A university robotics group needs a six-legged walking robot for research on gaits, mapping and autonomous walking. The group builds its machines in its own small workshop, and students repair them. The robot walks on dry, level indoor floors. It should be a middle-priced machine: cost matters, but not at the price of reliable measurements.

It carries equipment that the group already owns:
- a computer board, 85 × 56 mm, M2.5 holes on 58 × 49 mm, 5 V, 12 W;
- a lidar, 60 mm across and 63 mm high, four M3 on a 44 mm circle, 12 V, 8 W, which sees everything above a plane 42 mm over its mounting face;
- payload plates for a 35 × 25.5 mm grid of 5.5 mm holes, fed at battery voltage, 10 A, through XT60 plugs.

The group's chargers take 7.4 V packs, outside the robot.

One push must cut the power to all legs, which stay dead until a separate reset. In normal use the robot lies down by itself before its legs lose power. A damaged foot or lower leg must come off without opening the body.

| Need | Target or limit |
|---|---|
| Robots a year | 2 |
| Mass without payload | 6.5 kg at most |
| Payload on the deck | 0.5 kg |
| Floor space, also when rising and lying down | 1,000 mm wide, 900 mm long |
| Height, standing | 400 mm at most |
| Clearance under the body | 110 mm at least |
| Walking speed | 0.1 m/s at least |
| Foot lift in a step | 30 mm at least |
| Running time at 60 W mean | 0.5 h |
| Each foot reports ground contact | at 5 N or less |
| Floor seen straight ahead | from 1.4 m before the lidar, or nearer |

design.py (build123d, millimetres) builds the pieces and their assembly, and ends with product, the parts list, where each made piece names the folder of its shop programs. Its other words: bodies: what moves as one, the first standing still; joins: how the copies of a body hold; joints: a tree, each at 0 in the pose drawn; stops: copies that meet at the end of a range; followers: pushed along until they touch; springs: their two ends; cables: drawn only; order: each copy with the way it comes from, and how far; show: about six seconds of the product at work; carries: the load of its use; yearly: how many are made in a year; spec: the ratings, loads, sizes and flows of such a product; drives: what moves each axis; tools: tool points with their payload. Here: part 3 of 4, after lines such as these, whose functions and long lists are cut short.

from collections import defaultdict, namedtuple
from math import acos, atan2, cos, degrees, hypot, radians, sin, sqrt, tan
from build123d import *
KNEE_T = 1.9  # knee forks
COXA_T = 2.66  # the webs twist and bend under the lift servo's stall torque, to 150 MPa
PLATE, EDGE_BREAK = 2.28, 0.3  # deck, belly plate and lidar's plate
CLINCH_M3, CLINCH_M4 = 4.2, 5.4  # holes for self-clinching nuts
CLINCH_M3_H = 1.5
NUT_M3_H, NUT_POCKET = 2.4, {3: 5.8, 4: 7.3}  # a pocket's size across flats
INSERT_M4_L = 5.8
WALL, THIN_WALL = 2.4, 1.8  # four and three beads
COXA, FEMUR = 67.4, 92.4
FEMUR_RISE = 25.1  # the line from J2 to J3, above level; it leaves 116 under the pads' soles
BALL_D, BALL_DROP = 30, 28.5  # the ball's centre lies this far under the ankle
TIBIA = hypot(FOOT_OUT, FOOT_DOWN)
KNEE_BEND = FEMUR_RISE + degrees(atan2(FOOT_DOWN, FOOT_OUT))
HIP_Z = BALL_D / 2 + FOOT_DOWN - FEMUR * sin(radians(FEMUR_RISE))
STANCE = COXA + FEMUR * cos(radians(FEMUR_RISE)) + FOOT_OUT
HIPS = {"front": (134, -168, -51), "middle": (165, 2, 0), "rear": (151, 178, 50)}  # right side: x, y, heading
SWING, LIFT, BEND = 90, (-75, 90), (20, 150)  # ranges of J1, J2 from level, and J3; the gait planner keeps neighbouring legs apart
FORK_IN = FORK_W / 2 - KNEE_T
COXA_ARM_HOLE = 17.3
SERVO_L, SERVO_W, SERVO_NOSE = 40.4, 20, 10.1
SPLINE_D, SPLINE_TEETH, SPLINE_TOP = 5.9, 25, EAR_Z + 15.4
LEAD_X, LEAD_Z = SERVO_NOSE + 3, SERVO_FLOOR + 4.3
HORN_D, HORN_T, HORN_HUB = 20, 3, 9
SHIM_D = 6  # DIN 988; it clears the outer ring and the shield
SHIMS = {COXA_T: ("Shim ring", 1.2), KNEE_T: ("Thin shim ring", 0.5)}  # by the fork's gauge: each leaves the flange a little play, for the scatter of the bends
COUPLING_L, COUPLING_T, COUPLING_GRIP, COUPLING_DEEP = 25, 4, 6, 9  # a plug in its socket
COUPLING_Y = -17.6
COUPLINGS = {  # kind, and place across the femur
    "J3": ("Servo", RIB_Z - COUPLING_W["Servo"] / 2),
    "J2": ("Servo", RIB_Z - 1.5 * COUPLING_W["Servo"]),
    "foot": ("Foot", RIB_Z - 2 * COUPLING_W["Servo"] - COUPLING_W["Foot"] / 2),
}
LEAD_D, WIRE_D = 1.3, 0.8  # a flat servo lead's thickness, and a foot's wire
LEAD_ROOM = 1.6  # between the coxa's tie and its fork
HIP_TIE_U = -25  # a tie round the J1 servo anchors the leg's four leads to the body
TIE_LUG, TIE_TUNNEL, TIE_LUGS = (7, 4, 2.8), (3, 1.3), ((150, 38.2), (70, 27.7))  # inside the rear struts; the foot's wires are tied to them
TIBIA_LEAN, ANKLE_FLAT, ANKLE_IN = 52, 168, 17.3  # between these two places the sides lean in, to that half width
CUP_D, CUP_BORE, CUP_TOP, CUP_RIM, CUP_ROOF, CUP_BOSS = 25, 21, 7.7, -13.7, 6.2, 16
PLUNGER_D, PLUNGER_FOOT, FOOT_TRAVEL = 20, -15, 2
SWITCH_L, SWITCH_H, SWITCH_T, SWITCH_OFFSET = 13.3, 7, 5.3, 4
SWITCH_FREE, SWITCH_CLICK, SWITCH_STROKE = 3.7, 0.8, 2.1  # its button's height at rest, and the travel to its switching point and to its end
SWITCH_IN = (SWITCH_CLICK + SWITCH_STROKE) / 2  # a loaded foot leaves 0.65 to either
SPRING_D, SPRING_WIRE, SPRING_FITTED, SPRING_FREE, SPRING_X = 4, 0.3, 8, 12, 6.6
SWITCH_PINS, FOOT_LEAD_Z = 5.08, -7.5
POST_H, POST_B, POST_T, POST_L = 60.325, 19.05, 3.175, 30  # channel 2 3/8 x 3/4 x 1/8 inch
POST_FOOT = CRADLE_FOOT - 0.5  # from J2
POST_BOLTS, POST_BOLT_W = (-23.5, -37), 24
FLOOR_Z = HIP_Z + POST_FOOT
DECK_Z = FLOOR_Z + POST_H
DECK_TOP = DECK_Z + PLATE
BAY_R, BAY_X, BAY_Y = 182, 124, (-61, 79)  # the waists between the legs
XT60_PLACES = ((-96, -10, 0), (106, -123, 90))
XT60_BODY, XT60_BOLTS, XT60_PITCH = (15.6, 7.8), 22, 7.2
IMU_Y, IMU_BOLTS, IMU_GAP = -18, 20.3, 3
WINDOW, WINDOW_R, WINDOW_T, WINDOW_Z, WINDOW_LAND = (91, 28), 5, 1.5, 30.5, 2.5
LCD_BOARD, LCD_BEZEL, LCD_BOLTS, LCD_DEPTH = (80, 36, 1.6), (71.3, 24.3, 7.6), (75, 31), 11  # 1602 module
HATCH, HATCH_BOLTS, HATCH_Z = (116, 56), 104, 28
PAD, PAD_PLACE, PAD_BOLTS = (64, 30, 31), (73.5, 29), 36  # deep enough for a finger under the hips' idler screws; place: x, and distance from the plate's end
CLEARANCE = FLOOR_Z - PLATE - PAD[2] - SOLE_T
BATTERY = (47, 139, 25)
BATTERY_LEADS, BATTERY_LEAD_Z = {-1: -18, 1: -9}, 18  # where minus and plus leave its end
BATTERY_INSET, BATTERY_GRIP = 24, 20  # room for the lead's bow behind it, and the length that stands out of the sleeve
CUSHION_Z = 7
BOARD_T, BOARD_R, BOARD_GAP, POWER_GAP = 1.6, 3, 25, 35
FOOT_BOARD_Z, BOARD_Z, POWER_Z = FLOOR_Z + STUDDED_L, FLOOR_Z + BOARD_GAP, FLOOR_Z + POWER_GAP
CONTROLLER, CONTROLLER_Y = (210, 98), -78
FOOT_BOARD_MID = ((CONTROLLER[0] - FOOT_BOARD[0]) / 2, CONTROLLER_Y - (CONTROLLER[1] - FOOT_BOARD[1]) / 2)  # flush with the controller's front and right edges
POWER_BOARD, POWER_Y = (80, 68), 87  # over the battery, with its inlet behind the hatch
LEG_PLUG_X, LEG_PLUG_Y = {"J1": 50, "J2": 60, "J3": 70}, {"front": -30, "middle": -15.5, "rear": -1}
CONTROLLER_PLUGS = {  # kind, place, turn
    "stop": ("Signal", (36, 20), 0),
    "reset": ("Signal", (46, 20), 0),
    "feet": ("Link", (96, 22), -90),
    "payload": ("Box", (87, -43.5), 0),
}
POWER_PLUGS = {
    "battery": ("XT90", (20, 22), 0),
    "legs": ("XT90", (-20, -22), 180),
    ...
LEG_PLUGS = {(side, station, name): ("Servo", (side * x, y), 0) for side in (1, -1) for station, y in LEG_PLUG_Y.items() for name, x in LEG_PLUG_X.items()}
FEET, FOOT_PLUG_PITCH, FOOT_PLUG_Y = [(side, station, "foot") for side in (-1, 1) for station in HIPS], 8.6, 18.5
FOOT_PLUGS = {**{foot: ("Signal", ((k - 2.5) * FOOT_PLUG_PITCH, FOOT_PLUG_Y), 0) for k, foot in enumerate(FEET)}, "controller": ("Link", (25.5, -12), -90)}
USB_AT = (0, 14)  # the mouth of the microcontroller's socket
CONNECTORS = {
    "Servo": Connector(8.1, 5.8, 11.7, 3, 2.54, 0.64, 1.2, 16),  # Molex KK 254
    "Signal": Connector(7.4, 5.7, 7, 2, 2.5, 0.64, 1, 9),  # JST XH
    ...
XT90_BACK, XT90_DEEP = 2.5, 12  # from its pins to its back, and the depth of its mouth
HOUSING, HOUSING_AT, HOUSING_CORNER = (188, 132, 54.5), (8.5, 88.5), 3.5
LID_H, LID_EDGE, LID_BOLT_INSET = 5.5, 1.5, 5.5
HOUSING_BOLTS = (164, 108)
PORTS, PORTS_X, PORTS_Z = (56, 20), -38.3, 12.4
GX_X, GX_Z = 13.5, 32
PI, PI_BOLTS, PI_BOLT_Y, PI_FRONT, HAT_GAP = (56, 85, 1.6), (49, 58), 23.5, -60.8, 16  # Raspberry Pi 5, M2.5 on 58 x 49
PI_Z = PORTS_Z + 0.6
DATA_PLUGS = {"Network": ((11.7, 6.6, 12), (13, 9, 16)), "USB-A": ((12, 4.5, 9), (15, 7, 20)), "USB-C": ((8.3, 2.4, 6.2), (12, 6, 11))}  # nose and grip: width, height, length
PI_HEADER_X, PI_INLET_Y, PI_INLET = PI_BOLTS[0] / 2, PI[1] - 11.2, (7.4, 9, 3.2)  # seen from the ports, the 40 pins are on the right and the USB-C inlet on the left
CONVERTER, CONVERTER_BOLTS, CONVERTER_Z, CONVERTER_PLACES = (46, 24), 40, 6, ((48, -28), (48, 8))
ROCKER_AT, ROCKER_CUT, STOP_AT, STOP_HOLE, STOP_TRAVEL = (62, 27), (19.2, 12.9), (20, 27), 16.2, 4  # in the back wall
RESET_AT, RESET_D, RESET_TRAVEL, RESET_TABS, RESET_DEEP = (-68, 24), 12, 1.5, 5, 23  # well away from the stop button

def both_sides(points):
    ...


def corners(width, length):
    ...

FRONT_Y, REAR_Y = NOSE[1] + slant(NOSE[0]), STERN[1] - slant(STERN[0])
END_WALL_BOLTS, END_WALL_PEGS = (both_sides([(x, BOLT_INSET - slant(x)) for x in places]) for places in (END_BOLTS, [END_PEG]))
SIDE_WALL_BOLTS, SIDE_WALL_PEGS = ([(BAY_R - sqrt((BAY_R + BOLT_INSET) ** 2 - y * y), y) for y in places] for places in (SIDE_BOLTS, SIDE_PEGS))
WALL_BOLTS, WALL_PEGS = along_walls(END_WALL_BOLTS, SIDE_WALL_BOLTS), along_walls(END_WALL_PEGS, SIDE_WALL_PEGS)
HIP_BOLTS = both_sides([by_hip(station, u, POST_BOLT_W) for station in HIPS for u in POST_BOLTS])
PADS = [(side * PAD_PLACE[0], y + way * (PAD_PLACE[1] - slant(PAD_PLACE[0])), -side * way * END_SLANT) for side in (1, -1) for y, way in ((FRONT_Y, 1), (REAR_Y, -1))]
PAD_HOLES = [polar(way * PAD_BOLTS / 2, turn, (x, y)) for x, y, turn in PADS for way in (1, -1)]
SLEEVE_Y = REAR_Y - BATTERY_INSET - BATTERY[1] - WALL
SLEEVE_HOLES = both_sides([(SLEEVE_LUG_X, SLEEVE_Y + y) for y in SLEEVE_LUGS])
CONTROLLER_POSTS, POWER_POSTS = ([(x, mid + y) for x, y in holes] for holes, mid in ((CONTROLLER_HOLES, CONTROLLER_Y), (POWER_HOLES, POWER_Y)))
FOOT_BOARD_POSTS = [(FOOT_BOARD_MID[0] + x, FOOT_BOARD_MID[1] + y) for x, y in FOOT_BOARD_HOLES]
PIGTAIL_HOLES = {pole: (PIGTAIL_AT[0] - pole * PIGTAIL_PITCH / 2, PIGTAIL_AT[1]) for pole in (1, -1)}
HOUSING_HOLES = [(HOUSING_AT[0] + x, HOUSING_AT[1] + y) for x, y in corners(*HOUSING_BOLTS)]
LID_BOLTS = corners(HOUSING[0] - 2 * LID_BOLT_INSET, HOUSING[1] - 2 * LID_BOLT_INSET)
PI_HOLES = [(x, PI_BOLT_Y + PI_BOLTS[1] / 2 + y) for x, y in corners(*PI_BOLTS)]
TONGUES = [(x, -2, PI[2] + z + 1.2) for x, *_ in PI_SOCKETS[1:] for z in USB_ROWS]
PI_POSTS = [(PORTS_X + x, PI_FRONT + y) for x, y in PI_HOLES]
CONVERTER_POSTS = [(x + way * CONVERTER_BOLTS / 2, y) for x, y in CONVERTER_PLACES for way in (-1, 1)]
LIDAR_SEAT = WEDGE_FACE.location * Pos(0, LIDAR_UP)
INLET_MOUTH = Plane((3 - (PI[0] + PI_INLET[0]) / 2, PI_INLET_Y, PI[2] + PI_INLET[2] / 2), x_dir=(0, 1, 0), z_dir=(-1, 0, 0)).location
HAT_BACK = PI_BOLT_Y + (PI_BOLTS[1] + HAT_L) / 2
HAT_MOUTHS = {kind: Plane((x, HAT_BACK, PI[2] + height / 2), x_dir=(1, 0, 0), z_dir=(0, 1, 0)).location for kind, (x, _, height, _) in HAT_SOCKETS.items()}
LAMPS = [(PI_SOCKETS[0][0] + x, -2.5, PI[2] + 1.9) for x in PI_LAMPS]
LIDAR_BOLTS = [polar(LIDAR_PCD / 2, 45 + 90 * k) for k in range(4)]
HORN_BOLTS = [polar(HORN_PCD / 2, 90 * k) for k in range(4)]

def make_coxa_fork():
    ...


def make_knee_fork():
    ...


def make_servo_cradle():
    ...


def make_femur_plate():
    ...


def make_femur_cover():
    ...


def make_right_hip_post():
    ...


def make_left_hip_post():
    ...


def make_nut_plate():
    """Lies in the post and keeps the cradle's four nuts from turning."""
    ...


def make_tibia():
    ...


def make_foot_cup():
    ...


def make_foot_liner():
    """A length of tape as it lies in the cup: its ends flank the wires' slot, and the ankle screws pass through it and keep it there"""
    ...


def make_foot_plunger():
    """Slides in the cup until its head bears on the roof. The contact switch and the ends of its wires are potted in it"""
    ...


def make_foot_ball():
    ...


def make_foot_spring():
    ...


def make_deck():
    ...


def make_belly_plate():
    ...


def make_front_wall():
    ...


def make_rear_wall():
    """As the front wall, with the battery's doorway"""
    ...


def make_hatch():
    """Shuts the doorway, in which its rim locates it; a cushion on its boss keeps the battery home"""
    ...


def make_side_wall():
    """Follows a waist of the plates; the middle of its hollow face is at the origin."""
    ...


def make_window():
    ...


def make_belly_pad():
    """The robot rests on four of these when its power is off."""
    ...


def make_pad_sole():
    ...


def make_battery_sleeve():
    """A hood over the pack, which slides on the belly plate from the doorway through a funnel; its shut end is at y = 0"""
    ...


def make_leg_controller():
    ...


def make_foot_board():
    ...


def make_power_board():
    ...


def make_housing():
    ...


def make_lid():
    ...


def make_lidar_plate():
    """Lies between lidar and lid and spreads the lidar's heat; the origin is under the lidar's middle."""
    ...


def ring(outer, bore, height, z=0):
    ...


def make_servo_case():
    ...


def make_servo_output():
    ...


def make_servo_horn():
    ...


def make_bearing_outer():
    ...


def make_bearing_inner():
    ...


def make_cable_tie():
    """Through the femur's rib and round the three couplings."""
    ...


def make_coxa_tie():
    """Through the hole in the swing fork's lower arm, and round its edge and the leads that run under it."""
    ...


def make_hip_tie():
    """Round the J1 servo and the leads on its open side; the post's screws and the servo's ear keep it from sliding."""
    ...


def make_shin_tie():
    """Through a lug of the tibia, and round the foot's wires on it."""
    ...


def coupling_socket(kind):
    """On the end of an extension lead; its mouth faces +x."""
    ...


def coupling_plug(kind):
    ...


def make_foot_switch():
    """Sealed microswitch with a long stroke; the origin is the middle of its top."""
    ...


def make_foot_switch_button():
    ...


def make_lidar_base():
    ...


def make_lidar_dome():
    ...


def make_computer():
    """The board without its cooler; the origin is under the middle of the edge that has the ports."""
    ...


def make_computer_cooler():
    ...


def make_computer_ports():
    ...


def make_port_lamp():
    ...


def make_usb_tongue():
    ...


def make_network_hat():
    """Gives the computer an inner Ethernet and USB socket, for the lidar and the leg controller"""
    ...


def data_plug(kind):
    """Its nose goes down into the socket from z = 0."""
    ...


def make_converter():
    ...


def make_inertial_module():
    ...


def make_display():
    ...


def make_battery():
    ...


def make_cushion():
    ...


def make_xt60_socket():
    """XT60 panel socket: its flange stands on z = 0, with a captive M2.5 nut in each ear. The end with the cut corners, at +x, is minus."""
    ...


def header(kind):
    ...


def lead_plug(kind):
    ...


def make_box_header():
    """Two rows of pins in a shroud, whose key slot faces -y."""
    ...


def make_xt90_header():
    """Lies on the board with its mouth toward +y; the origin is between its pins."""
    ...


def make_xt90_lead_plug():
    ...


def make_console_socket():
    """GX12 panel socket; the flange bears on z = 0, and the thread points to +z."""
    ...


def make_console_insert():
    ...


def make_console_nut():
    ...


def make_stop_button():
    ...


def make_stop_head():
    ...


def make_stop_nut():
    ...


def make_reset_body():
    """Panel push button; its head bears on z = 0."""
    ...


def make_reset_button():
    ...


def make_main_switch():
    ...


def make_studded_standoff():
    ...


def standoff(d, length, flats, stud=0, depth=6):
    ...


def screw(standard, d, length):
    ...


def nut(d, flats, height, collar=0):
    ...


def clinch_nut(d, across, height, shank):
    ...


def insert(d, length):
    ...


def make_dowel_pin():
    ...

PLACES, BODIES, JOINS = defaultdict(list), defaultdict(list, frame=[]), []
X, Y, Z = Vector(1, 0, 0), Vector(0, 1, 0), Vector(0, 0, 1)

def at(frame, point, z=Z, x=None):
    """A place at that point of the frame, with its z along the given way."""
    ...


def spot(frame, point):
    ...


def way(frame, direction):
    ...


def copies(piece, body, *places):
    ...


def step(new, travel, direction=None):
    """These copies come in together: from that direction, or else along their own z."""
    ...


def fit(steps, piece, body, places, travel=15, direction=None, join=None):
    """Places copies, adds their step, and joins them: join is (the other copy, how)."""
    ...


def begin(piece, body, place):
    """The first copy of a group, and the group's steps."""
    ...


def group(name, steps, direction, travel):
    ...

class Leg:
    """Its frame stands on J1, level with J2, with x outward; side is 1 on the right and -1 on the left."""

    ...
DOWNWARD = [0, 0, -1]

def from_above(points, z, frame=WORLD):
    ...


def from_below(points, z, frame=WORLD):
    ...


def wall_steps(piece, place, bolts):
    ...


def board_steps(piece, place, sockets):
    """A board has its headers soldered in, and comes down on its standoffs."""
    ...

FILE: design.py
def floor_steps():
    """The belly plate, with its pads, the battery's sleeve, the foot board and the power board."""
    _, steps = begin("Belly plate", "frame", Pos(Z=FLOOR_Z - PLATE))
    fit(steps, "Standoff M3x6", "frame", from_below(FOOT_BOARD_POSTS, FOOT_BOARD_Z), 20, [0, 0, 1])
    fit(steps, "Standoff M3x25", "frame", from_above(CONTROLLER_POSTS, FLOOR_Z), 20)
    fit(steps, "Standoff M3x35", "frame", from_above(POWER_POSTS, FLOOR_Z), 20)
    fit(steps, "Pan screw M3x6", "frame", from_below(FOOT_BOARD_POSTS + CONTROLLER_POSTS + POWER_POSTS, FLOOR_Z - PLATE))
    sleeve, aside = begin("Battery sleeve", "frame", Pos(0, SLEEVE_Y, FLOOR_Z))
    fit(aside, "Insert M3", "frame", from_below(SLEEVE_HOLES, FLOOR_Z), 10, join=(sleeve, "press"))
    steps += group("sleeve", aside, [0, 0, 1], 30)
    fit(steps, "Button screw M3x8", "frame", from_below(SLEEVE_HOLES, FLOOR_Z - PLATE))
    for k, (x, y, turn) in enumerate(PADS):
        pad, aside = begin("Belly pad", "frame", Pos(x, y, FLOOR_Z - PLATE) * Rot(Z=turn))
        fit(aside, "Insert M3", "frame", from_above(PAD_HOLES[2 * k : 2 * k + 2], FLOOR_Z - PLATE), 10, join=(pad, "press"))
        fit(aside, "Pad sole", "frame", [pad.place * Pos(Z=-PAD[2])], 10, DOWNWARD, (pad, "glue"))
        steps += group(f"pad {k + 1}", aside, DOWNWARD, 20)
    fit(steps, "Button screw M3x8", "frame", from_above(PAD_HOLES, FLOOR_Z))
    steps += board_steps("Foot board", FOOT_BOARD_AT, FOOT_SOCKETS)
    fit(steps, "Nut M3", "frame", from_above(FOOT_BOARD_POSTS, FOOT_BOARD_Z + BOARD_T))
    steps += board_steps("Power board", POWER_AT, POWER_SOCKETS)
    fit(steps, "Pan screw M3x6", "frame", from_above(POWER_POSTS, POWER_Z + BOARD_T))
    return steps


def plug_steps(sockets):
    """The plugs that stand upright in these sockets."""
    steps = []
    for kind in ("Servo", "Signal", "Link", "XT30"):
        if headers := [HEADERS[name] for name, (other, _) in sockets.items() if other == kind]:
            plugs = fit(steps, f"{kind} lead plug", "frame", [copy.place for copy in headers], 20)
            JOINS.extend([a.name, b.name, "press"] for a, b in zip(plugs, headers))
    return steps


def wiring_steps():
    """The feet are plugged in before the leg controller covers their board; then follow all other plugs but the battery's."""
    steps = plug_steps(FOOT_SOCKETS) + board_steps("Leg controller", CONTROLLER_AT, CONTROLLER_SOCKETS)
    fit(steps, "Pan screw M3x6", "frame", from_above(CONTROLLER_POSTS, BOARD_Z + BOARD_T))
    steps += plug_steps(CONTROLLER_SOCKETS | POWER_SOCKETS)
    fit_xt90(steps, HEADERS["legs"])
    return steps


def fit_xt90(steps, header):
    fit(steps, "XT90 lead plug", "frame", [header.place], 20, way(header.place, Y), (header, "press"))


def sockets_on(place, plugs):
    return {name: (kind, place * Pos(*point, BOARD_T) * Rot(Z=turn)) for name, (kind, point, turn) in plugs.items()}

def walls_steps():
    """Each wall is set on its pegs and screwed before the next."""
    front, aside = wall_steps("Front wall", FRONT_AT, END_WALL_BOLTS)
    fit(aside, "Window", "frame", [at(FRONT_AT, (0, WINDOW_T, WINDOW_Z), -Y)], 10, join=(front, "glue"))
    fit(aside, "Display", "frame", [DISPLAY_AT], 20, [0, 1, 0])
    fit(aside, "Tapping screw 2.2x6.5", "frame", from_below(corners(*LCD_BOLTS), -LCD_BOARD[2], DISPLAY_AT))
    walls = [("front", aside, FRONT_AT, END_WALL_BOLTS)]
    rear, aside = wall_steps("Rear wall", REAR_AT, END_WALL_BOLTS)
    fit(aside, "Insert M3", "frame", [at(REAR_AT, (x, 0, HATCH_Z), -Y) for x in (HATCH_BOLTS / 2, -HATCH_BOLTS / 2)], 10, join=(rear, "press"))
    walls.append(("rear", aside, REAR_AT, END_WALL_BOLTS))
    for k, (side, y) in enumerate((side, y) for side in (1, -1) for y in BAY_Y):
        place = Pos(side * BAY_X, y, FLOOR_Z) * Rot(Z=90 - 90 * side)
        walls.append((f"side {k + 1}", wall_steps("Side wall", place, SIDE_WALL_BOLTS)[1], place, SIDE_WALL_BOLTS))
    steps = []
    for name, aside, place, bolts in walls:
        steps += group(name, aside, [0, 0, 1], 70)
        fit(steps, "Button screw M4x8", "frame", from_below(bolts, -PLATE, place))
    return steps


def deck_steps():
    deck, steps = begin("Deck", "frame", Pos(Z=DECK_Z))
    fit(steps, "Clinch nut M3", "frame", from_below(HOUSING_HOLES, DECK_Z), 5, join=(deck, "press"))
    fit(steps, "XT60 socket", "frame", XT60_AT, 20)
    fit(steps, "Pan screw M2.5x6", "frame", [p for place in XT60_AT for p in from_below(both_sides([(XT60_BOLTS / 2, 0)]), -PLATE, place)])
    bolts = both_sides([(IMU_BOLTS / 2, IMU_Y)])
    fit(steps, "Spacer M3x3", "frame", from_below(bolts, DECK_Z))
    fit(steps, "Inertial module", "frame", [IMU_AT], 15, DOWNWARD)
    fit(steps, "Pan screw M3x16", "frame", from_below(bolts, DECK_Z - IMU_GAP - BOARD_T), 20)
    fit(steps, "Lock nut M3", "frame", from_above(bolts, DECK_TOP))
    steps = group("deck", steps, [0, 0, 1], 40)
    fit(steps, "Cap screw M4x8", "frame", from_above(HIP_BOLTS, DECK_TOP))
    fit(steps, "Button screw M4x8", "frame", from_above(WALL_BOLTS, DECK_TOP))
    return steps


def housing_steps():
    base = HOUSING_PLACE
    housing, steps = begin("Housing", "frame", base)
    fit(steps, "Insert M3", "frame", from_above(LID_BOLTS, HOUSING[2], base), 10, join=(housing, "press"))
    fit(steps, "Insert M2.5", "frame", from_above(PI_POSTS, PI_Z, base) + from_above(CONVERTER_POSTS, CONVERTER_Z + 1, base), 10, join=(housing, "press"))
    steps.append(step(copies("Console socket", "frame", CONSOLE_AT) + copies("Console insert", "frame", CONSOLE_AT), 20, [0, 1, 0]))
    JOINS.append(["Console insert-1", "Console socket-1", "press"])
    fit(steps, "Console nut", "frame", [CONSOLE_AT * Pos(Z=WALL)])
    steps.append(step(copies("Stop button", "frame", STOP_PLACE) + copies("Stop head", "stop head", STOP_PLACE), 35))
    fit(steps, "Stop nut", "frame", [at(STOP_PLACE, (0, 0, -WALL), -Z)], 30)
    steps.append(step(copies("Reset body", "frame", RESET_PLACE) + copies("Reset button", "reset button", RESET_PLACE), 30))
    fit(steps, "Reset nut", "frame", [at(RESET_PLACE, (0, 0, -WALL), -Z)], 25)
    fit(steps, "Main switch", "frame", [ROCKER_PLACE], 25, join=(housing, "snap"))
    steps = group("housing", steps, [0, 0, 1], 30)
    fit(steps, "Pan screw M3x6", "frame", from_above(corners(*HOUSING_BOLTS), THIN_WALL, base), 60)
    computer, cooler, ports = (copies(piece, "frame", PI_AT)[0] for piece in ("Computer", "Computer cooler", "Computer ports"))
    seats = [PI_AT * Pos(*point) for point in TONGUES]
    tongues = copies("USB 3 tongue", "frame", *seats[:2]) + copies("USB 2 tongue", "frame", *seats[2:])
    lamps = [copies(piece, "frame", PI_AT * Pos(*point))[0] for piece, point in zip(("Link lamp", "Traffic lamp"), LAMPS)]
    steps.append(step([computer, cooler, ports, *tongues, *lamps], 50))
    JOINS.extend([[cooler.name, computer.name, "press"], [ports.name, computer.name, "solder"], *[[small.name, ports.name, "press"] for small in tongues + lamps]])
    fit(steps, "USB-C plug", "frame", [PI_AT * INLET_MOUTH], 8, join=(computer, "press"))
    fit(steps, "Standoff M2.5x16", "frame", from_above(PI_HOLES, PI[2], PI_AT), 45)
    (hat,) = fit(steps, "Network hat", "frame", [HAT_AT], 30)
    fit(steps, "Pan screw M2.5x6", "frame", from_above(PI_HOLES, PI[2], HAT_AT), 30)
    for kind, mouth in HAT_MOUTHS.items():
        fit(steps, f"{kind} plug", "frame", [HAT_AT * mouth], 14, join=(hat, "press"))
    for piece, place in zip(("Computer converter", "Lidar converter"), CONVERTER_AT):
        fit(steps, piece, "frame", [place], 55)
    fit(steps, "Pan screw M2.5x6", "frame", from_above(CONVERTER_POSTS, CONVERTER_Z + 1 + BOARD_T, base), 55)
    _, aside = begin("Lid", "frame", LID_AT)
    fit(aside, "Lidar plate", "frame", [LIDAR_PLATE_AT], 20)
    aside.append(step(copies("Lidar base", "frame", LIDAR_AT) + copies("Lidar dome", "frame", LIDAR_AT), 20))
    fit(aside, "Pan screw M3x10", "frame", from_below(LIDAR_BOLTS, -WALL - PLATE, LIDAR_AT), 40)
    steps += group("lid", aside, [0, 0, 1], 30)
    fit(steps, "Countersunk screw M3x10", "frame", from_above(LID_BOLTS, LID_H, LID_AT))
    return steps


def battery_steps():
    steps = []
    fit(steps, "Battery", "frame", [BATTERY_AT], 180, [0, 1, 0])
    fit_xt90(steps, HEADERS["battery"])
    hatch, aside = begin("Hatch", "frame", HATCH_AT)
    fit(aside, "Cushion", "frame", [HATCH_AT * Pos(0, CUSHION_Z - HATCH_Z, BATTERY_INSET)], join=(hatch, "glue"))
    steps += group("hatch", aside, [0, 1, 0], 30)
    fit(steps, "Button screw M3x8", "frame", from_below(both_sides([(HATCH_BOLTS / 2, 0)]), -WALL, HATCH_AT))
    return steps


FOOT_BOARD_AT, CONTROLLER_AT, POWER_AT = Pos(*FOOT_BOARD_MID, FOOT_BOARD_Z), Pos(0, CONTROLLER_Y, BOARD_Z), Pos(0, POWER_Y, POWER_Z)
FOOT_SOCKETS, CONTROLLER_SOCKETS, POWER_SOCKETS = sockets_on(FOOT_BOARD_AT, FOOT_PLUGS), sockets_on(CONTROLLER_AT, CONTROLLER_PLUGS | LEG_PLUGS), sockets_on(POWER_AT, POWER_PLUGS)
HEADERS = {}
FRONT_AT, REAR_AT = Pos(0, FRONT_Y, FLOOR_Z), Pos(0, REAR_Y, FLOOR_Z) * Rot(Z=180)
DISPLAY_AT = at(FRONT_AT, (0, LCD_DEPTH, WINDOW_Z), -Y)
HATCH_AT = at(REAR_AT, (0, 0, HATCH_Z), Y, -X)
BATTERY_AT = Pos(0, SLEEVE_Y + WALL, FLOOR_Z)
XT60_AT = [Pos(x, y, DECK_TOP) * Rot(Z=turn) for x, y, turn in XT60_PLACES]
IMU_AT = Pos(0, IMU_Y, DECK_Z - IMU_GAP)
HOUSING_PLACE = Pos(*HOUSING_AT, DECK_TOP)
LID_AT = HOUSING_PLACE * Pos(Z=HOUSING[2])
LIDAR_PLATE_AT = LID_AT * LIDAR_SEAT
LIDAR_AT = LIDAR_PLATE_AT * Pos(Z=PLATE)
PI_AT = HOUSING_PLACE * Pos(PORTS_X, PI_FRONT, PI_Z)
HAT_AT = PI_AT * Pos(Z=PI[2] + HAT_GAP)
CONVERTER_AT = from_above(CONVERTER_PLACES, CONVERTER_Z + 1, HOUSING_PLACE)
CONSOLE_AT = at(HOUSING_PLACE, (GX_X, WALL - HOUSING[1] / 2, GX_Z), -Y)
STOP_PLACE, RESET_PLACE, ROCKER_PLACE = (at(HOUSING_PLACE, (x, HOUSING[1] / 2, z), Y) for x, z in (STOP_AT, RESET_AT, ROCKER_AT))

ORDER = floor_steps()
LEGS = [Leg(station, side) for side in (1, -1) for station in HIPS]
for leg in LEGS:  # each is set on its dowels and screwed before the next
    ORDER += group(f"{leg.name} leg", leg.steps, [0, 0, 1], 70)
    fit(ORDER, "Cap screw M4x8", "frame", from_below([(u, leg.side * POST_BOLT_W) for u in POST_BOLTS], POST_FOOT - PLATE, leg.frame))
ORDER += wiring_steps() + walls_steps() + deck_steps() + housing_steps() + battery_steps()


# ---------------------------------------------------------------- axes and gait
JOINTS, DRIVES = [], []
RATINGS = {  # a third of stall, stall, and unloaded; the lift servo has the same case and motor, geared lower
    "Servo": {"rated": 1.07, "peak": 3.2, "speed": 460},
    "Lift servo": {"rated": 1.47, "peak": 4.4, "speed": 335},
}
for leg in LEGS:
    upward = way(leg.frame, -Y)  # a positive angle lifts the link
    for joint, on, moves, axis, span in (
        (leg.j1, "frame", leg.coxa, [0, 0, 1], [-SWING, SWING]),
        (leg.j2, leg.coxa, leg.femur, upward, [end - FEMUR_RISE for end in LIFT]),
        (leg.j3, leg.femur, leg.tibia, upward, [KNEE_BEND - BEND[1], KNEE_BEND - BEND[0]]),
    ):
        JOINTS.append({"name": joint.name, "type": "hinge", "on": on, "moves": moves, "at": spot(joint.servo, (0, 0, 0)), "axis": axis, "range": [round(v, 1) for v in span]})
        DRIVES.append({"joint": joint.name, "by": [joint.case.name, joint.output.name], **RATINGS[joint.kind]})
    JOINTS.append({"name": f"{leg.name} touch", "type": "slide", "on": leg.tibia, "moves": leg.foot, "at": spot(leg.ankle, (0, 0, 0)), "axis": DOWNWARD, "range": [0, FOOT_TRAVEL], "lifted": True})
    JOINTS.append({"name": f"{leg.name} switch", "type": "slide", "on": leg.foot, "moves": leg.button, "at": spot(leg.ankle, (0, SWITCH_OFFSET, CUP_ROOF)), "axis": [0, 0, 1], "range": [round(SWITCH_IN - SWITCH_STROKE, 2), round(SWITCH_IN, 2)]})
# The stop button starts no move: it cuts the servo rail at once and shorts it, so that the motors brake. The body sinks on to its folded legs or its soles,
# at 0.5 m/s where the feet grip and 1 m/s at worst. A relay keeps the rail off until the button is freed and reset is pressed. Other stops park first: see PARK.
JOINTS.append({"name": "stop", "type": "slide", "on": "frame", "moves": "stop head", "at": spot(STOP_PLACE, (0, 0, 0)), "axis": way(STOP_PLACE, -Z), "range": [0, STOP_TRAVEL], "holds_by": ["Stop head-1", "Stop button-1"]})
JOINTS.append({"name": "reset", "type": "slide", "on": "frame", "moves": "reset button", "at": spot(RESET_PLACE, (0, 0, 0)), "axis": way(RESET_PLACE, -Z), "range": [0, RESET_TRAVEL]})

# At 6 kg in all (with 0.5 kg of payload the robot weighs 2.5 % more), J2 (1.47 N m rated, 4.4 at stall, 3.8 on a flat pack) carries:
#   rising from the pads or parking, with the feet 182 from J2, 1.8 N m, and the knee 1.6; and 2.6 for a second while the feet step in or out by pairs;
#   standing in the wide stance 1.3, and 3.6 if a tripod stepped there, which is why the feet are first drawn in further;
#   in the tripod gait 1.7 at most, and 1.1 as a root mean square.
WALK_STANCE = {"front": 148, "middle": 132, "rear": 148}  # from J1 to the foot
PARK_STANCE = COXA + 182  # here the soles reach the floor with J2 at 78 degrees and the knee at 118, inside their ranges
STRIDE, STEP_HEIGHT, STEP_OUT = 40, 35, 158


def pose(leg, out, ahead=0, lift=0):
    """The three angles that put the foot so far out from J1, ahead of that place, and over the floor."""
    x, y, _ = (leg.frame.inverse() * Pos(Vector(spot(leg.frame, (out, 0, 0))) - ahead * Y)).position
    u, z = hypot(x, y) - COXA, BALL_D / 2 + lift - HIP_Z
    reach = hypot(u, z)
    rise = degrees(atan2(z, u) + acos((FEMUR**2 + reach**2 - TIBIA**2) / (2 * FEMUR * reach)))
    bend = 180 - degrees(acos((FEMUR**2 + TIBIA**2 - reach**2) / (2 * FEMUR * TIBIA)))
    return {leg.j1.name: round(degrees(atan2(y, x)), 1), leg.j2.name: round(rise - FEMUR_RISE, 1), leg.j3.name: round(KNEE_BEND - bend, 1)}


def feet(legs, out=None, ahead=0, lift=0):
    return {name: angle for leg in legs for name, angle in pose(leg, out or WALK_STANCE[leg.station], ahead, lift).items()}


def stride(carrying, swinging):
    """Half a cycle of the tripod gait."""
    return [{"move": feet(carrying) | feet(swinging, STEP_OUT, 0, STEP_HEIGHT), "seconds": 0.3}, {"move": feet(carrying, ahead=-STRIDE) | feet(swinging, ahead=STRIDE), "seconds": 0.3}]


def shift(pairs, out=None):
    """Sets the feet down at a new distance, two at a time."""
    return [{"move": move, "seconds": 0.15} for pair in pairs for move in (feet(pair, (STANCE + STEP_OUT) / 2, 0, STEP_HEIGHT), feet(pair, out))]


PAIRS = [(LEGS[k], LEGS[n]) for k, n in ((1, 4), (0, 5), (2, 3))]
CYCLE = stride(LEGS[::2], LEGS[1::2]) + stride(LEGS[1::2], LEGS[::2])
WAVER = LEGS[0]
# On a command, a low pack, a lost link or a servo that runs hot, the feet step out by pairs and the body is set on its pads before the rail drops
PARK = [*shift(PAIRS[::-1], PARK_STANCE), *[{"move": feet(LEGS, PARK_STANCE, 0, CLEARANCE * k / 4), "seconds": 0.3} for k in range(1, 5)]]
SHOW = [
    *shift(PAIRS),
    *CYCLE,
    *CYCLE,
    CYCLE[0],
    {"move": feet(LEGS), "seconds": 0.3},
    {"move": {WAVER.j1.name: 40, WAVER.j2.name: 30, WAVER.j3.name: 60}, "seconds": 0.6},
    {"move": {WAVER.j1.name: -55}, "seconds": 0.5},
    {"move": feet([WAVER]), "seconds": 0.6},
    *PARK,
]


# ---------------------------------------------------------------- cables
def cable(d, finish, *route):
    """A cable through corners (body, point), each rounded. A corner on (one body, another) is a wide bow that flexes across their joint."""
    points = [Vector(point) for _, point in route]
    runs = [b - a for a, b in zip(points, points[1:])]
    backs = [0, *[3.2 * d * tan(radians(a.get_angle(b)) / 2) for a, b in zip(runs, runs[1:])], 0]
    through = [(route[0][0], points[0], runs[0])]
    for k, (body, _) in enumerate(route[1:-1], start=1):
        flexes = isinstance(body, tuple)
        spare = min(runs[k - 1].length - backs[k - 1] - backs[k], runs[k].length - backs[k + 1] - backs[k])
        back = backs[k] + (0.8 * spare if flexes else min(0.45 * spare, d))
        for on, run, sign in zip(body if flexes else (body, body), runs[k - 1 : k + 1], (-1, 1)):
            through.append((on, points[k] + run.normalized() * sign * back, run))
    through.append((route[-1][0], points[-1], runs[-1]))
    return {"d": d, "finish": finish, "through": [[on, [round(v, 2) for v in point], [round(v, 3) for v in run.normalized()]] for on, point, run in through]}


def on(body, frame, *points):
    return [(body, spot(frame, point)) for point in points]


def inside(*points):
    """Corners within the body, with heights over its floor."""
    return on("frame", Pos(Z=FLOOR_Z), *points)


def upstairs(*points):
    return on("frame", HOUSING_PLACE, *points)


def plug(name, height, pole=0):
    """Straight down into a plug on a board, from that height over the floor."""
    kind, place = (FOOT_SOCKETS | CONTROLLER_SOCKETS | POWER_SOCKETS)[name]
    x = pole * CONNECTORS[kind].pitch / 2
    return on("frame", place, (x, 0, FLOOR_Z + height - place.position.Z), (x, 0, CONNECTORS[kind].plug))


def lying_plug(name, pole, run):
    """Level into an XT90 plug, from that far behind it."""
    size = CONNECTORS["XT90"]
    return on("frame", POWER_SOCKETS[name][1], *[(pole * size.pitch / 2, size.plug - XT90_BACK + y, size.depth / 2) for y in (run, 0)])


def leg_cables(leg):
    """The lift servo's, the knee servo's and the foot's own leads end at the couplings under the femur. From there three extension leads
    run under the coxa and in beside the J1 servo, where they and its own lead are tied, so that no pull reaches the plugs. No lead passes a closed hole.

    Each bow is as long as its joint's range needs; those under the coxa lie level, above the pads' soles, and rise behind the fork's sweep.
    Inside the body the servos' leads run over the leg controller, and the foot's under it.
    """
    side, hip, knee = leg.side, leg.j2, leg.j3
    plain = lambda body, *points: on(body, leg.frame, *[(u, side * w, z) for u, w, z in points])
    by_servo = lambda joint, body, *points: on(body, joint.servo, *[(x, joint.back * y, z) for x, y, z in points])
    by_elbow = lambda *points: on(leg.femur, leg.elbow, *[(-side * out, y, z) for out, y, z in points])
    beside, turn, end, under = -SERVO_W / 2 - 1.5, LEAD_X + 5.5, COUPLING_L / 2, -FORK_IN - COXA_T - LEAD_ROOM / 2
    lane = {name: z for name, (_, z) in COUPLINGS.items()}
    tied, flat = {"foot": -14.5, "J3": -11, "J2": -7.3, "J1": -3.5}, -(SERVO_W + LEAD_D) / 2  # side by side under the hip tie

    def to_controller(name):
        k = list(LEG_PLUG_X).index(name)
        high, riser = 51.6 + 1.6 * k + 0.12 * LEG_PLUG_Y[leg.station], HIP_TIE_U - 8 - 2 * k
        climb = plain("frame", (riser, flat, tied[name]), (riser, flat - 1.5, POST_FOOT + high), (-56, flat, POST_FOOT + high))
        aisle = inside((side * (98 + 2 * k), 110, high), (side * (98 + 2 * k), -30, high)) if leg.station == "rear" else []
        return climb + aisle + plug((side, leg.station, name), high)

    def to_foot_board(name):
        key, low, high = (side, leg.station, name), tied[name] - POST_FOOT, 20.5
        x, y = side * (109 - 4 * list(HIPS).index(leg.station)), -73 + 2 * FEET.index(key)
        down = plug(key, high)
        if leg.station == "front":  # round the servo's tail, and past the foot board's edge
            entry = plain("frame", (-46, flat, tied[name]), (-47, 6, tied[name])) + inside((x, y - 16, low))
        else:
            entry = plain("frame", (-56, flat, tied[name])) + inside((x, 110 if leg.station == "rear" else -24, high))
        return entry + inside((x, y, high), (down[0][1][0], y, high)) + down

    def inward(name):
        return plain("frame", (HIP_TIE_U + 7, flat, tied[name])) + (to_foot_board if name == "foot" else to_controller)(name)

    def own_lead(joint, name, out):
        nose = by_servo(joint, leg.femur, (LEAD_X, 0, LEAD_Z), (turn, 0, LEAD_Z), (turn, beside, LEAD_Z), (-12, beside, lane[name]))
        return nose + by_elbow((out * (end + 2), COUPLING_Y, lane[name]), (out * end, COUPLING_Y, lane[name]))

    def extension(name, k):
        z, w = lane[name], -3.2 - 3.7 * k
        if name == "J2":  # its socket faces the hip, so it turns back first
            start = by_elbow((end, COUPLING_Y, z), (end + 6, COUPLING_Y - 1, z), (end + 4, COUPLING_Y - 6, z + 9), (-end, COUPLING_Y - 5, z + 7))
        else:
            start = by_elbow((-end, COUPLING_Y, z), (-end - 2, COUPLING_Y, z))
        femur = start + by_servo(hip, leg.femur, (-10, beside - 2, w)) + plain((leg.femur, leg.coxa), (COXA + 2, w + 50, -33))
        coxa = plain(leg.coxa, (COXA_ARM_HOLE + 8, w, under - 0.2), (COXA_ARM_HOLE - 5, w, under)) + plain((leg.coxa, "frame"), (2, w - 40, under - 3))
        return femur + coxa + plain("frame", (HIP_TIE_U + 4, -26 - 2 * k, under - 3)) + inward(name)

    def foot_wire(pole):
        gap = 0.5 * pole
        route = on(leg.foot, leg.ankle, (1, pole * SWITCH_PINS, FOOT_LEAD_Z + 0.9), (1, gap, FOOT_LEAD_Z))
        route += on(leg.tibia, leg.ankle, (-CUP_D / 2 - 5, gap, FOOT_LEAD_Z))
        route += [corner for lug, end in zip(leg.lugs, (1, -1)) for corner in on(leg.tibia, lug, (end * TIE_LUG[0], -side * gap, TIE_LUG[2] + WIRE_D / 2))]
        route += on(leg.tibia, leg.shin, (TIBIA_LEAN + 5, -side * (FORK_IN - 3 + gap), 9))
        route += by_servo(knee, (leg.tibia, leg.femur), (42, beside + 3, -12 + gap)) + by_servo(knee, leg.femur, (-4, beside - 1, lane["foot"] + gap))
        return route + by_elbow((end + 2, COUPLING_Y, lane["foot"] + gap), (end, COUPLING_Y, lane["foot"] + gap))

    swing = by_servo(leg.j1, "frame", (LEAD_X, 0, LEAD_Z), (turn, 0, LEAD_Z), (turn, beside, tied["J1"])) + inward("J1")
    servo_leads = swing, own_lead(hip, "J2", -1), own_lead(knee, "J3", 1), extension("J3", 0), extension("J2", 1)
    return [*[cable(LEAD_D, "black PVC, flat servo lead of three cores", *route) for route in servo_leads], cable(1, "black PVC, flat lead of two cores", *extension("foot", 2)), *[cable(WIRE_D, "black PVC", *foot_wire(pole)) for pole in (1, -1)]]


def power_cables(pole, finish):
    """One pole of each pair of supply wires: 1 is plus, -1 is minus."""
    narrow, fine = pole * CONNECTORS["XT30"].pitch / 2, pole * 1.25
    from_board = lambda name, height: plug(name, height, pole)[::-1]
    up_to = lambda socket, height: on("frame", socket, *[(-pole * XT60_PITCH / 2, 0, z) for z in (height - POST_H - PLATE, -10)])  # minus at the cut corners
    pad = lambda k, end, height: on("frame", CONVERTER_AT[k], (end * 21, pole * 8, height), (end * 21, pole * 8, BOARD_T))
    level, bow = POWER_GAP + BOARD_T + CONNECTORS["XT90"].depth / 2, 18
    battery = on("frame", BATTERY_AT, *[(BATTERY_LEADS[pole], BATTERY[1] + y, BATTERY_LEAD_Z) for y in (0, bow)]) + lying_plug("battery", pole, bow)
    legs = on("frame", CONTROLLER_AT, *[(*PIGTAIL_HOLES[pole], z) for z in (0, level - BOARD_GAP)]) + lying_plug("legs", pole, 12)
    left = from_board("left socket", 57.5) + inside((-1 + narrow, 30, 57.5), (-50, -2 - narrow, 57.5), (-72, -10 - narrow, 40)) + up_to(XT60_AT[0], 40 + pole * 1.5)
    right = from_board("right socket", 57.5) + inside((11 - narrow, 30, 57.5), (84 - narrow, -40, 57.5))
    right += on("frame", XT60_AT[1], *[(-pole * XT60_PITCH / 2, y, -8) for y in (22 + narrow, 2.1)])  # soldered to the sides of the cups
    computer = from_board("computer", 57.5) + inside((60 + narrow, 90, 57.5), (60 + narrow, HOUSING_AT[1] + 40, 54)) + upstairs((60 + narrow - HOUSING_AT[0], 40, 28)) + pad(0, 1, 21)
    branch = pad(0, 1, 10)[::-1] + pad(1, 1, 10)
    rocker = from_board("switch", 54) + inside((40 + fine, 110, 54), (40 + fine, HOUSING_AT[1] + 34, 54)) + upstairs((31.5 + fine, 34, 12), (ROCKER_AT[0] + pole * 3.5, 38, 12 + fine))
    rocker += on("frame", ROCKER_PLACE, (pole * 3.5, 0, -28), (pole * 3.5, 0, -17.1))
    stop = from_board("stop", 44) + inside((34 + fine, 36, 44), (34 + fine, 76, 56), (22 + fine, 85, 56), (22 + fine, HOUSING_AT[1] + 4, 56)) + upstairs((13.5 + fine, 4, STOP_AT[1]))
    stop += on("frame", STOP_PLACE, (pole * 3, 0, -38), (pole * 3, 0, -28))
    reset = from_board("reset", 41) + inside((46 + fine, -14 + fine, 32), (-48 - fine, -14 + fine, 32), (-48 - fine, 60, 56), (-44 - fine, HOUSING_AT[1] + 32, 56)) + upstairs((-52.5 - fine, 32 + fine, RESET_AT[1]))
    reset += on("frame", RESET_PLACE, *[(-pole * RESET_TABS / 2, 0, -RESET_DEEP - z) for z in (10 - fine, 0)])
    return [cable(d, finish, *route) for d, route in ((5, battery), (5, legs), (2.2, left), (2.2, right), (2.2, computer), (2.2, branch), (1.2, rocker), (1.2, stop), (1.2, reset))]


def computer_cables():
    middle = PI_BOLT_Y + PI_BOLTS[1] / 2
    pins = lambda y, z: on("frame", HAT_AT, (PI_HEADER_X, middle + y, PI[2] + 8.5), (PI_HEADER_X, middle + y, z))
    outlet = lambda x: on("frame", LIDAR_AT, (x, 0, -17), (x, 0, -6))
    down = lambda x, y, top, low: upstairs((x, y, top), (x, y, low - POST_H - PLATE))
    from_hat = lambda kind, run: on("frame", HAT_AT * HAT_MOUTHS[kind], *[(0, 0, DATA_PLUGS[kind][1][2] + z) for z in (0, run)])
    (usb_x, usb_y), (inlet_w, _, inlet_l) = USB_AT, DATA_PLUGS["USB-C"][1]
    inlet = on("frame", PI_AT * INLET_MOUTH, (26, 0, inlet_l - 4), (inlet_w / 2, 0, inlet_l - 4))
    supply = on("frame", CONVERTER_AT[0], (-21, 8, BOARD_T), (-21, 8, 12)) + upstairs((-3, -14, 17), (-3, 39, 16)) + inlet
    lidar = on("frame", CONVERTER_AT[1], (-21, 8, BOARD_T), (-21, 8, 30)) + outlet(2.2)
    network = from_hat("Network", 15) + upstairs((-30, 56, 44), (16, 56, 44), (34, 40, 42)) + outlet(-2)
    usb = from_hat("USB-A", 10) + upstairs((2, 54, 35), (2, 16, 35)) + down(9, -36, 35, 41)
    usb += inside((8, 20, 41), (usb_x, -8, BOARD_GAP + 5.5)) + on("frame", CONTROLLER_AT, (usb_x, usb_y, 5.5))
    inertial = pins(-18, 20) + down(16, -41, 50.6, 53) + inside((20, 24, 50)) + on("frame", IMU_AT, (0, 28, -3), (0, 17.1, -3))
    display = pins(-24, 20) + down(9, -43, 50.6, 50) + inside((-8, 10, 50), (-8, -95, 50)) + on("frame", DISPLAY_AT, (-10, 6, -20), (-10, 6, -LCD_BOARD[2] - 8))
    console = pins(-12, 23) + upstairs((GX_X + 8, -24, 53.6), (GX_X, -46, GX_Z)) + on("frame", CONSOLE_AT, (0, 0, -10))
    ribbon = on("frame", PI_AT, (0, PI[1], PI[2] / 2), (0, PI[1] + 6, PI[2] / 2)) + on("frame", HAT_AT, (0, PI[1] + 6, PI[2] / 4), (0, HAT_BACK, PI[2] / 4))
    return [cable(d, "black PVC", *route) for d, route in ((2.8, supply), (2.4, lidar), (3.2, network), (2.8, usb), (2.2, inertial), (2.2, display), (2.2, console), (0.3, ribbon))]


def link_cable():
    """Round the leg controller's right edge, down to the foot board."""
    edge, high, low = CONTROLLER[0] / 2 + 6, 41, 21.5
    return cable(LEAD_D, "black PVC, flat lead of four cores", *plug("feet", high)[::-1], *inside((edge, -66, high), (edge, -80, low), (edge, -104, low)), *plug("controller", low))


CABLES = [*[lead for leg in LEGS for lead in leg_cables(leg)], link_cable(), *power_cables(1, "red silicone"), *power_cables(-1, "black silicone"), *computer_cables()]


def placed(piece, shape):
    return [place * shape for place in PLACES[piece]]


if __name__ == "__main__":
    assembly = Compound(
        children=[
            *placed("Deck", make_deck()),  # Deck
            *placed("Belly plate", make_belly_plate()),  # Belly plate
            *placed("Right hip post", make_right_hip_post()),  # Right hip post
            *placed("Left hip post", make_left_hip_post()),  # Left hip post
            *placed("Nut plate", make_nut_plate()),  # Nut plate
            *placed("Servo cradle", make_servo_cradle()),  # Servo cradle
            *placed("Coxa fork", make_coxa_fork()),  # Coxa fork
            *placed("Knee fork", make_knee_fork()),  # Knee fork
            *placed("Femur plate", make_femur_plate()),  # Femur plate
            *placed("Femur cover", make_femur_cover()),  # Femur cover
            *placed("Tibia", make_tibia()),  # Tibia
            *placed("Foot cup", make_foot_cup()),  # Foot cup
            *placed("Foot plunger", make_foot_plunger()),  # Foot plunger
            *placed("Foot ball", make_foot_ball()),  # Foot ball
            *placed("Foot spring", make_foot_spring()),  # Foot spring
            *placed("Foot liner", make_foot_liner()),  # Foot liner
            *placed("Front wall", make_front_wall()),  # Front wall
            *placed("Rear wall", make_rear_wall()),  # Rear wall
            *placed("Side wall", make_side_wall()),  # Side wall
            *placed("Hatch", make_hatch()),  # Hatch
            *placed("Window", make_window()),  # Window
            *placed("Belly pad", make_belly_pad()),  # Belly pad
            *placed("Pad sole", make_pad_sole()),  # Pad sole
            *placed("Battery sleeve", make_battery_sleeve()),  # Battery sleeve
            *placed("Housing", make_housing()),  # Housing
            *placed("Lidar plate", make_lidar_plate()),  # Lidar plate
            *placed("Lid", make_lid()),  # Lid
            *placed("Leg controller", make_leg_controller()),  # Leg controller
            *placed("Foot board", make_foot_board()),  # Foot board
            *placed("Power board", make_power_board()),  # Power board
            *placed("Servo case", make_servo_case()),  # Servo case
            *placed("Servo output", make_servo_output()),  # Servo output
            *placed("Lift servo case", make_servo_case()),  # Lift servo case
            *placed("Lift servo output", make_servo_output()),  # Lift servo output
            *placed("Servo horn", make_servo_horn()),  # Servo horn
            *placed("Bearing outer", make_bearing_outer()),  # Bearing outer
            *placed("Bearing inner", make_bearing_inner()),  # Bearing inner
            *placed("Shim ring", ring(SHIM_D, 3.05, SHIMS[COXA_T][1])),  # Shim ring
            *placed("Thin shim ring", ring(SHIM_D, 3.05, SHIMS[KNEE_T][1])),  # Thin shim ring
            *placed("Foot switch", make_foot_switch()),  # Foot switch
            *placed("Foot switch button", make_foot_switch_button()),  # Foot switch button
            *placed("Lidar base", make_lidar_base()),  # Lidar base
            *placed("Lidar dome", make_lidar_dome()),  # Lidar dome
            *placed("Computer", make_computer()),  # Computer
            *placed("Computer cooler", make_computer_cooler()),  # Computer cooler
            *placed("Computer ports", make_computer_ports()),  # Computer ports
            *placed("USB 3 tongue", make_usb_tongue()),  # USB 3 tongue

            *placed("USB 2 tongue", make_usb_tongue()),  # USB 2 tongue
            *placed("Link lamp", make_port_lamp()),  # Link lamp
            *placed("Traffic lamp", make_port_lamp()),  # Traffic lamp
            *placed("Network hat", make_network_hat()),  # Network hat
            *placed("Network plug", data_plug("Network")),  # Network plug
            *placed("USB-A plug", data_plug("USB-A")),  # USB-A plug
            *placed("USB-C plug", data_plug("USB-C")),  # USB-C plug
            *placed("Computer converter", make_converter()),  # Computer converter
            *placed("Lidar converter", make_converter()),  # Lidar converter
            *placed("Inertial module", make_inertial_module()),  # Inertial module
            *placed("Display", make_display()),  # Display
            *placed("Battery", make_battery()),  # Battery
            *placed("Cushion", make_cushion()),  # Cushion
            *placed("XT60 socket", make_xt60_socket()),  # XT60 socket
            *placed("Servo header", header("Servo")),  # Servo header
            *placed("Servo lead plug", lead_plug("Servo")),  # Servo lead plug
            *placed("Signal header", header("Signal")),  # Signal header
            *placed("Signal lead plug", lead_plug("Signal")),  # Signal lead plug
            *placed("Link header", header("Link")),  # Link header
            *placed("Link lead plug", lead_plug("Link")),  # Link lead plug
            *placed("Box header", make_box_header()),  # Box header
            *placed("XT30 header", header("XT30")),  # XT30 header
            *placed("XT30 lead plug", lead_plug("XT30")),  # XT30 lead plug
            *placed("XT90 header", make_xt90_header()),  # XT90 header
            *placed("XT90 lead plug", make_xt90_lead_plug()),  # XT90 lead plug
            *placed("Servo coupling socket", coupling_socket("Servo")),  # Servo coupling socket
            *placed("Servo coupling plug", coupling_plug("Servo")),  # Servo coupling plug
            *placed("Foot coupling socket", coupling_socket("Foot")),  # Foot coupling socket
            *placed("Foot coupling plug", coupling_plug("Foot")),  # Foot coupling plug
            *placed("Console socket", make_console_socket()),  # Console socket
            *placed("Console insert", make_console_insert()),  # Console insert
            *placed("Console nut", make_console_nut()),  # Console nut
            *placed("Stop button", make_stop_button()),  # Stop button
            *placed("Stop head", make_stop_head()),  # Stop head
            *placed("Stop nut", make_stop_nut()),  # Stop nut
            *placed("Reset body", make_reset_body()),  # Reset body
            *placed("Reset button", make_reset_button()),  # Reset button
            *placed("Reset nut", nut(RESET_D, 14, 3)),  # Reset nut
            *placed("Main switch", make_main_switch()),  # Main switch
            *placed("Standoff M3x6", make_studded_standoff()),  # Standoff M3x6
            *placed("Standoff M3x25", standoff(3, BOARD_GAP, 5.5)),  # Standoff M3x25
            *placed("Standoff M3x35", standoff(3, POWER_GAP, 5.5)),  # Standoff M3x35
            *placed("Standoff M2.5x16", standoff(2.5, HAT_GAP, 5, 6)),  # Standoff M2.5x16
            *placed("Spacer M3x3", ring(6, 3.2, IMU_GAP)),  # Spacer M3x3
            *placed("Dowel pin", make_dowel_pin()),  # Dowel pin
            *placed("Cable tie", make_cable_tie()),  # Cable tie
            *placed("Coxa tie", make_coxa_tie()),  # Coxa tie
            *placed("Hip tie", make_hip_tie()),  # Hip tie
            *placed("Shin tie", make_shin_tie()),  # Shin tie
            *placed("Wide washer M4", ring(12, 4.3, 1)),  # Wide washer M4
            *placed("Cap screw M3x10", screw("ISO4762", 3, 10)),  # Cap screw M3x10
            *placed("Cap screw M4x8", screw("ISO4762", 4, 8)),  # Cap screw M4x8
            *placed("Cap screw M4x10", screw("ISO4762", 4, 10)),  # Cap screw M4x10
            *placed("Cap screw M4x12", screw("ISO4762", 4, 12)),  # Cap screw M4x12
            *placed("Button screw M3x8", screw("ISO7380", 3, 8)),  # Button screw M3x8
            *placed("Button screw M3x10", screw("ISO7380", 3, 10)),  # Button screw M3x10
            *placed("Button screw M4x8", screw("ISO7380", 4, 8)),  # Button screw M4x8
            *placed("Button screw M4x10", screw("ISO7380", 4, 10)),  # Button screw M4x10
            *placed("Button screw M4x14", screw("ISO7380", 4, 14)),  # Button screw M4x14
            *placed("Pan screw M2.5x6", screw("ISO7045", 2.5, 6)),  # Pan screw M2.5x6
            *placed("Pan screw M3x5", screw("ISO7045", 3, 5)),  # Pan screw M3x5
            *placed("Pan screw M3x6", screw("ISO7045", 3, 6)),  # Pan screw M3x6
            *placed("Pan screw M3x10", screw("ISO7045", 3, 10)),  # Pan screw M3x10
            *placed("Pan screw M3x16", screw("ISO7045", 3, 16)),  # Pan screw M3x16
            *placed("Countersunk screw M3x10", screw("ISO10642", 3, 10)),  # Countersunk screw M3x10
            *placed("Countersunk screw M4x14", screw("ISO10642", 4, 14)),  # Countersunk screw M4x14
            *placed("Tapping screw 2.2x6.5", screw("TAPPING", 2.2, 6.5)),  # Tapping screw 2.2x6.5
            *placed("Nut M3", nut(3, 5.5, NUT_M3_H)),  # Nut M3
            *placed("Nut M4", nut(4, 7, 3.2)),  # Nut M4
            *placed("Lock nut M3", nut(3, 5.5, NUT_M3_H, 1.6)),  # Lock nut M3
            *placed("Lock nut M4", nut(4, 7, 3.2, 1.8)),  # Lock nut M4
            *placed("Clinch nut M3", clinch_nut(3, 6.3, CLINCH_M3_H, CLINCH_M3)),  # Clinch nut M3
            *placed("Clinch nut M4", clinch_nut(4, 7.9, 2, CLINCH_M4)),  # Clinch nut M4
            *placed("Insert M2.5", insert(2.5, 4)),  # Insert M2.5
            *placed("Insert M3", insert(3, 5)),  # Insert M3
            *placed("Insert M4", insert(4, INSERT_M4_L)),  # Insert M4
        ]
    )

ORANGE, YELLOW, BLACK, BRIGHT = "#f5821f plastic", "#f2b01e plastic", "#2e2e2e matt anodised", "stainless steel"
SERVO = "hobby servo standard 65 g, digital, 270 deg, 3.2 N m, 7.4 V 4 A"
LIFT_SERVO = "hobby servo standard 70 g, digital, 270 deg, 4.4 N m, 7.4 V 4 A"
BEARING = "flanged ball bearing F693ZZ 3 x 8 x 4"
MICROSWITCH = "sealed microswitch type D2HW, pin plunger with 2.1 of stroke, 0.75 N, 5 V 1 mA to 12 V 2 A"
LIDAR = "hemispherical lidar 60 x 63, 12 V 8 W, Ethernet"
COMPUTER = "single-board computer Raspberry Pi 5 with active cooler, 5 V 12 W"
CONSOLE = "round panel socket GX12 with four pins, 5 A"
STOP = "latching mushroom stop button for a 16 mm hole, 1 NC, 1.5 A"
RESET = "momentary flush push button for a 12 mm hole, 1 NO, 2 A"


def made(folder, material, finish):
    return {"folder": folder, "material": material, "finish": finish}


def unit(name, material, finish, grams, *threads):
    return {"bought": name, "material": material, "finish": finish, "grams": grams, **({"threads": list(threads)} if threads else {})}


def standard(name, finish=BRIGHT):
    return {"bought": name, "finish": finish}


def thread(d, pitch, point, start, end, male=False):
    return {"male": male, "d": d, "pitch": pitch, "from": [*point, start], "to": [*point, end]}


product = {
    "name": "Six-legged walking robot",
    "yearly": 2,
    "pieces": {
        "Deck": made("deck", "aluminium 5052-H32", "aluminium"),
        "Belly plate": made("belly_plate", "aluminium 5052-H32", "aluminium"),
        "Right hip post": made("right_hip_post", "aluminium 6063-T6", "aluminium"),
        "Left hip post": made("left_hip_post", "aluminium 6063-T6", "aluminium"),
        "Nut plate": made("nut_plate", "PETG", ORANGE),
        # Cradles and forks have the pattern of stock servo brackets, and are made because those, of soft 2 mm sheet, yield under a robot of this mass
        "Servo cradle": made("servo_cradle", "aluminium 5052-H32", BLACK),
        "Coxa fork": made("coxa_fork", "aluminium 5052-H32", BLACK),
        "Knee fork": made("knee_fork", "aluminium 5052-H32", BLACK),
        "Femur plate": made("femur_plate", "aluminium 5052-H32", BLACK),
        "Femur cover": made("femur_cover", "PETG", ORANGE),
        "Tibia": made("tibia", "PETG", ORANGE),
        "Foot cup": made("foot_cup", "PETG", ORANGE),
        "Foot plunger": made("foot_plunger", "PETG", "#4a4a48 plastic"),
        "Front wall": made("front_wall", "PETG", ORANGE),
        "Rear wall": made("rear_wall", "PETG", ORANGE),
        "Side wall": made("side_wall", "PETG", "#3c3c3a plastic"),
        "Hatch": made("hatch", "PETG", ORANGE),
        "Window": made("window", "acrylic", "#242422 plastic"),
        "Belly pad": made("belly_pad", "PETG", "#6a6a68 plastic"),
        "Battery sleeve": made("battery_sleeve", "PETG", "#3c3c3a plastic"),
        "Housing": made("housing", "PETG", ORANGE),
        "Lid": made("lid", "ASA", ORANGE),  # without the plate, the lidar's 8 W would bring its seat to about 70 C
        "Lidar plate": made("lidar_plate", "aluminium 5052-H32", BLACK),
        "Leg controller": made("leg_controller", "FR4", "green"),
        "Foot board": made("foot_board", "FR4", "green"),
        "Power board": made("power_board", "FR4", "green"),
        "Servo case": unit(SERVO, "pa6, glass-filled", "#303030 plastic", 63.8),
        "Servo output": unit(SERVO, "steel", "steel", 1.2, thread(3, 0.5, (0, 0), SPLINE_TOP, SPLINE_TOP - 5.5)),
        "Lift servo case": unit(LIFT_SERVO, "pa6, glass-filled", "#303030 plastic", 68.8),
        "Lift servo output": unit(LIFT_SERVO, "steel", "steel", 1.2, thread(3, 0.5, (0, 0), SPLINE_TOP, SPLINE_TOP - 5.5)),
        "Servo horn": unit("aluminium disc servo horn, 25T, 20 mm, 4 x M3 on 14", "aluminium", "chrome", 2, *[thread(3, 0.5, p, FORK_IN, FORK_IN - HORN_T) for p in HORN_BOLTS]),
        "Bearing outer": unit(BEARING, "bearing steel", "brass", 0.65),
        "Bearing inner": unit(BEARING, "bearing steel", "steel", 0.3),
        "Shim ring": unit("shim ring DIN 988, 3 x 6 x 1.2", "steel", "steel", 0.2),
        "Thin shim ring": unit("shim ring DIN 988, 3 x 6 x 0.5", "steel", "steel", 0.08),
        "Foot ball": unit("solid rubber ball 30 mm, 60 Shore A, with a blind hole 11 x 16", "rubber NR", "#4a4a48 rubber", 14.3),
        "Foot spring": unit(f"compression spring {SPRING_WIRE} x {SPRING_D}, closed ends, 0.23 N/mm, {SPRING_FREE} mm free", "spring steel", "steel", 0.06),
        "Foot liner": unit("self-adhesive PTFE tape 19 x 0.25, cut to length and punched", "PTFE", "grey plastic", 0.6),
        "Foot switch": unit(MICROSWITCH, "pbt", "black plastic", 0.7),
        "Foot switch button": unit(MICROSWITCH, "pbt", "red plastic", 0.01),
        "Lidar base": unit(LIDAR, "aluminium", "#1c1a1a paint", 215, *[thread(3, 0.5, p, 0, 7) for p in LIDAR_BOLTS]),
        "Lidar dome": unit(LIDAR, "PC", "#101012 gloss plastic", 25),
        "Computer": unit(COMPUTER, "glass-filled epoxy board", "green", 30),
        "Computer cooler": unit(COMPUTER, "aluminium", "aluminium", 25),
        "Computer ports": unit(COMPUTER, "steel", "#77777a steel", 15),
        "USB 3 tongue": unit(COMPUTER, "pbt", "#2f78b4 plastic", 0.2),
        "USB 2 tongue": unit(COMPUTER, "pbt", "black plastic", 0.2),
        "Link lamp": unit(COMPUTER, "PC", "#3fae49 plastic", 0.01),
        "Traffic lamp": unit(COMPUTER, "PC", "#d8c832 plastic", 0.01),
        "Network plug": unit("RJ45 plug on the lidar's slim patch lead", "PC", "black plastic", 2.5),
        "USB-A plug": unit("USB-A plug on a slim lead to micro-B, 0.5 A", "PVC", "black plastic", 4),
        "USB-C plug": unit("angled USB-C plug on a supply lead, 5 A", "PVC", "black plastic", 2),
        "Network hat": unit("PCIe to Ethernet and USB board for Raspberry Pi 5, 5 V 1 W", "glass-filled epoxy board", "green", 24),
        "Computer converter": unit("step-down converter module, 6 to 24 V in, 5 V 5 A out", "glass-filled epoxy board", "green", 12),
        "Lidar converter": unit("step-up converter module, 3 to 12 V in, 12 V 2 A out", "glass-filled epoxy board", "green", 12),
        "Inertial module": unit("nine-axis inertial module BNO055, I2C, 3.3 V 12 mA", "glass-filled epoxy board", "blue", 3),
        "Display": unit("character LCD module 1602 with I2C backpack, 80 x 36, 3.3 V 30 mA", "glass-filled epoxy board", "green", 36),
        "Battery": unit("lithium-polymer pack 2S in a hard case 139 x 47 x 25, 7.4 V 7000 mAh 30 C, with 10 AWG lead, XT90 plug and balance socket", "ABS case", "#20304a plastic", 340),
        "Cushion": unit("self-adhesive foam pad 40 x 10 x 3, EPDM", "foam", "black foam", 0.15),
        "Pad sole": unit("self-adhesive EPDM sponge rubber, 3 thick, cut to 62 x 28", "foam", "#6a6a68 foam", 0.8),
        "XT60 socket": unit("XT60 panel socket, 2 poles, 30 A", "pa6", YELLOW, 5, *[thread(2.5, 0.45, p, 0, 4.5) for p in both_sides([(XT60_BOLTS / 2, 0)])]),
        "Servo header": unit("keyed board connector KK 254, 3 pins, 4 A", "pa6", "white plastic", 0.3),
        "Servo lead plug": unit("keyed crimp plug KK 254, 3 poles, 4 A", "pa6", "white plastic", 0.4),
        "Signal header": unit("board connector JST XH, 2 pins, 3 A", "pa6", "white plastic", 0.25),
        "Signal lead plug": unit("crimp plug JST XH, 2 poles, 3 A", "pa6", "white plastic", 0.25),
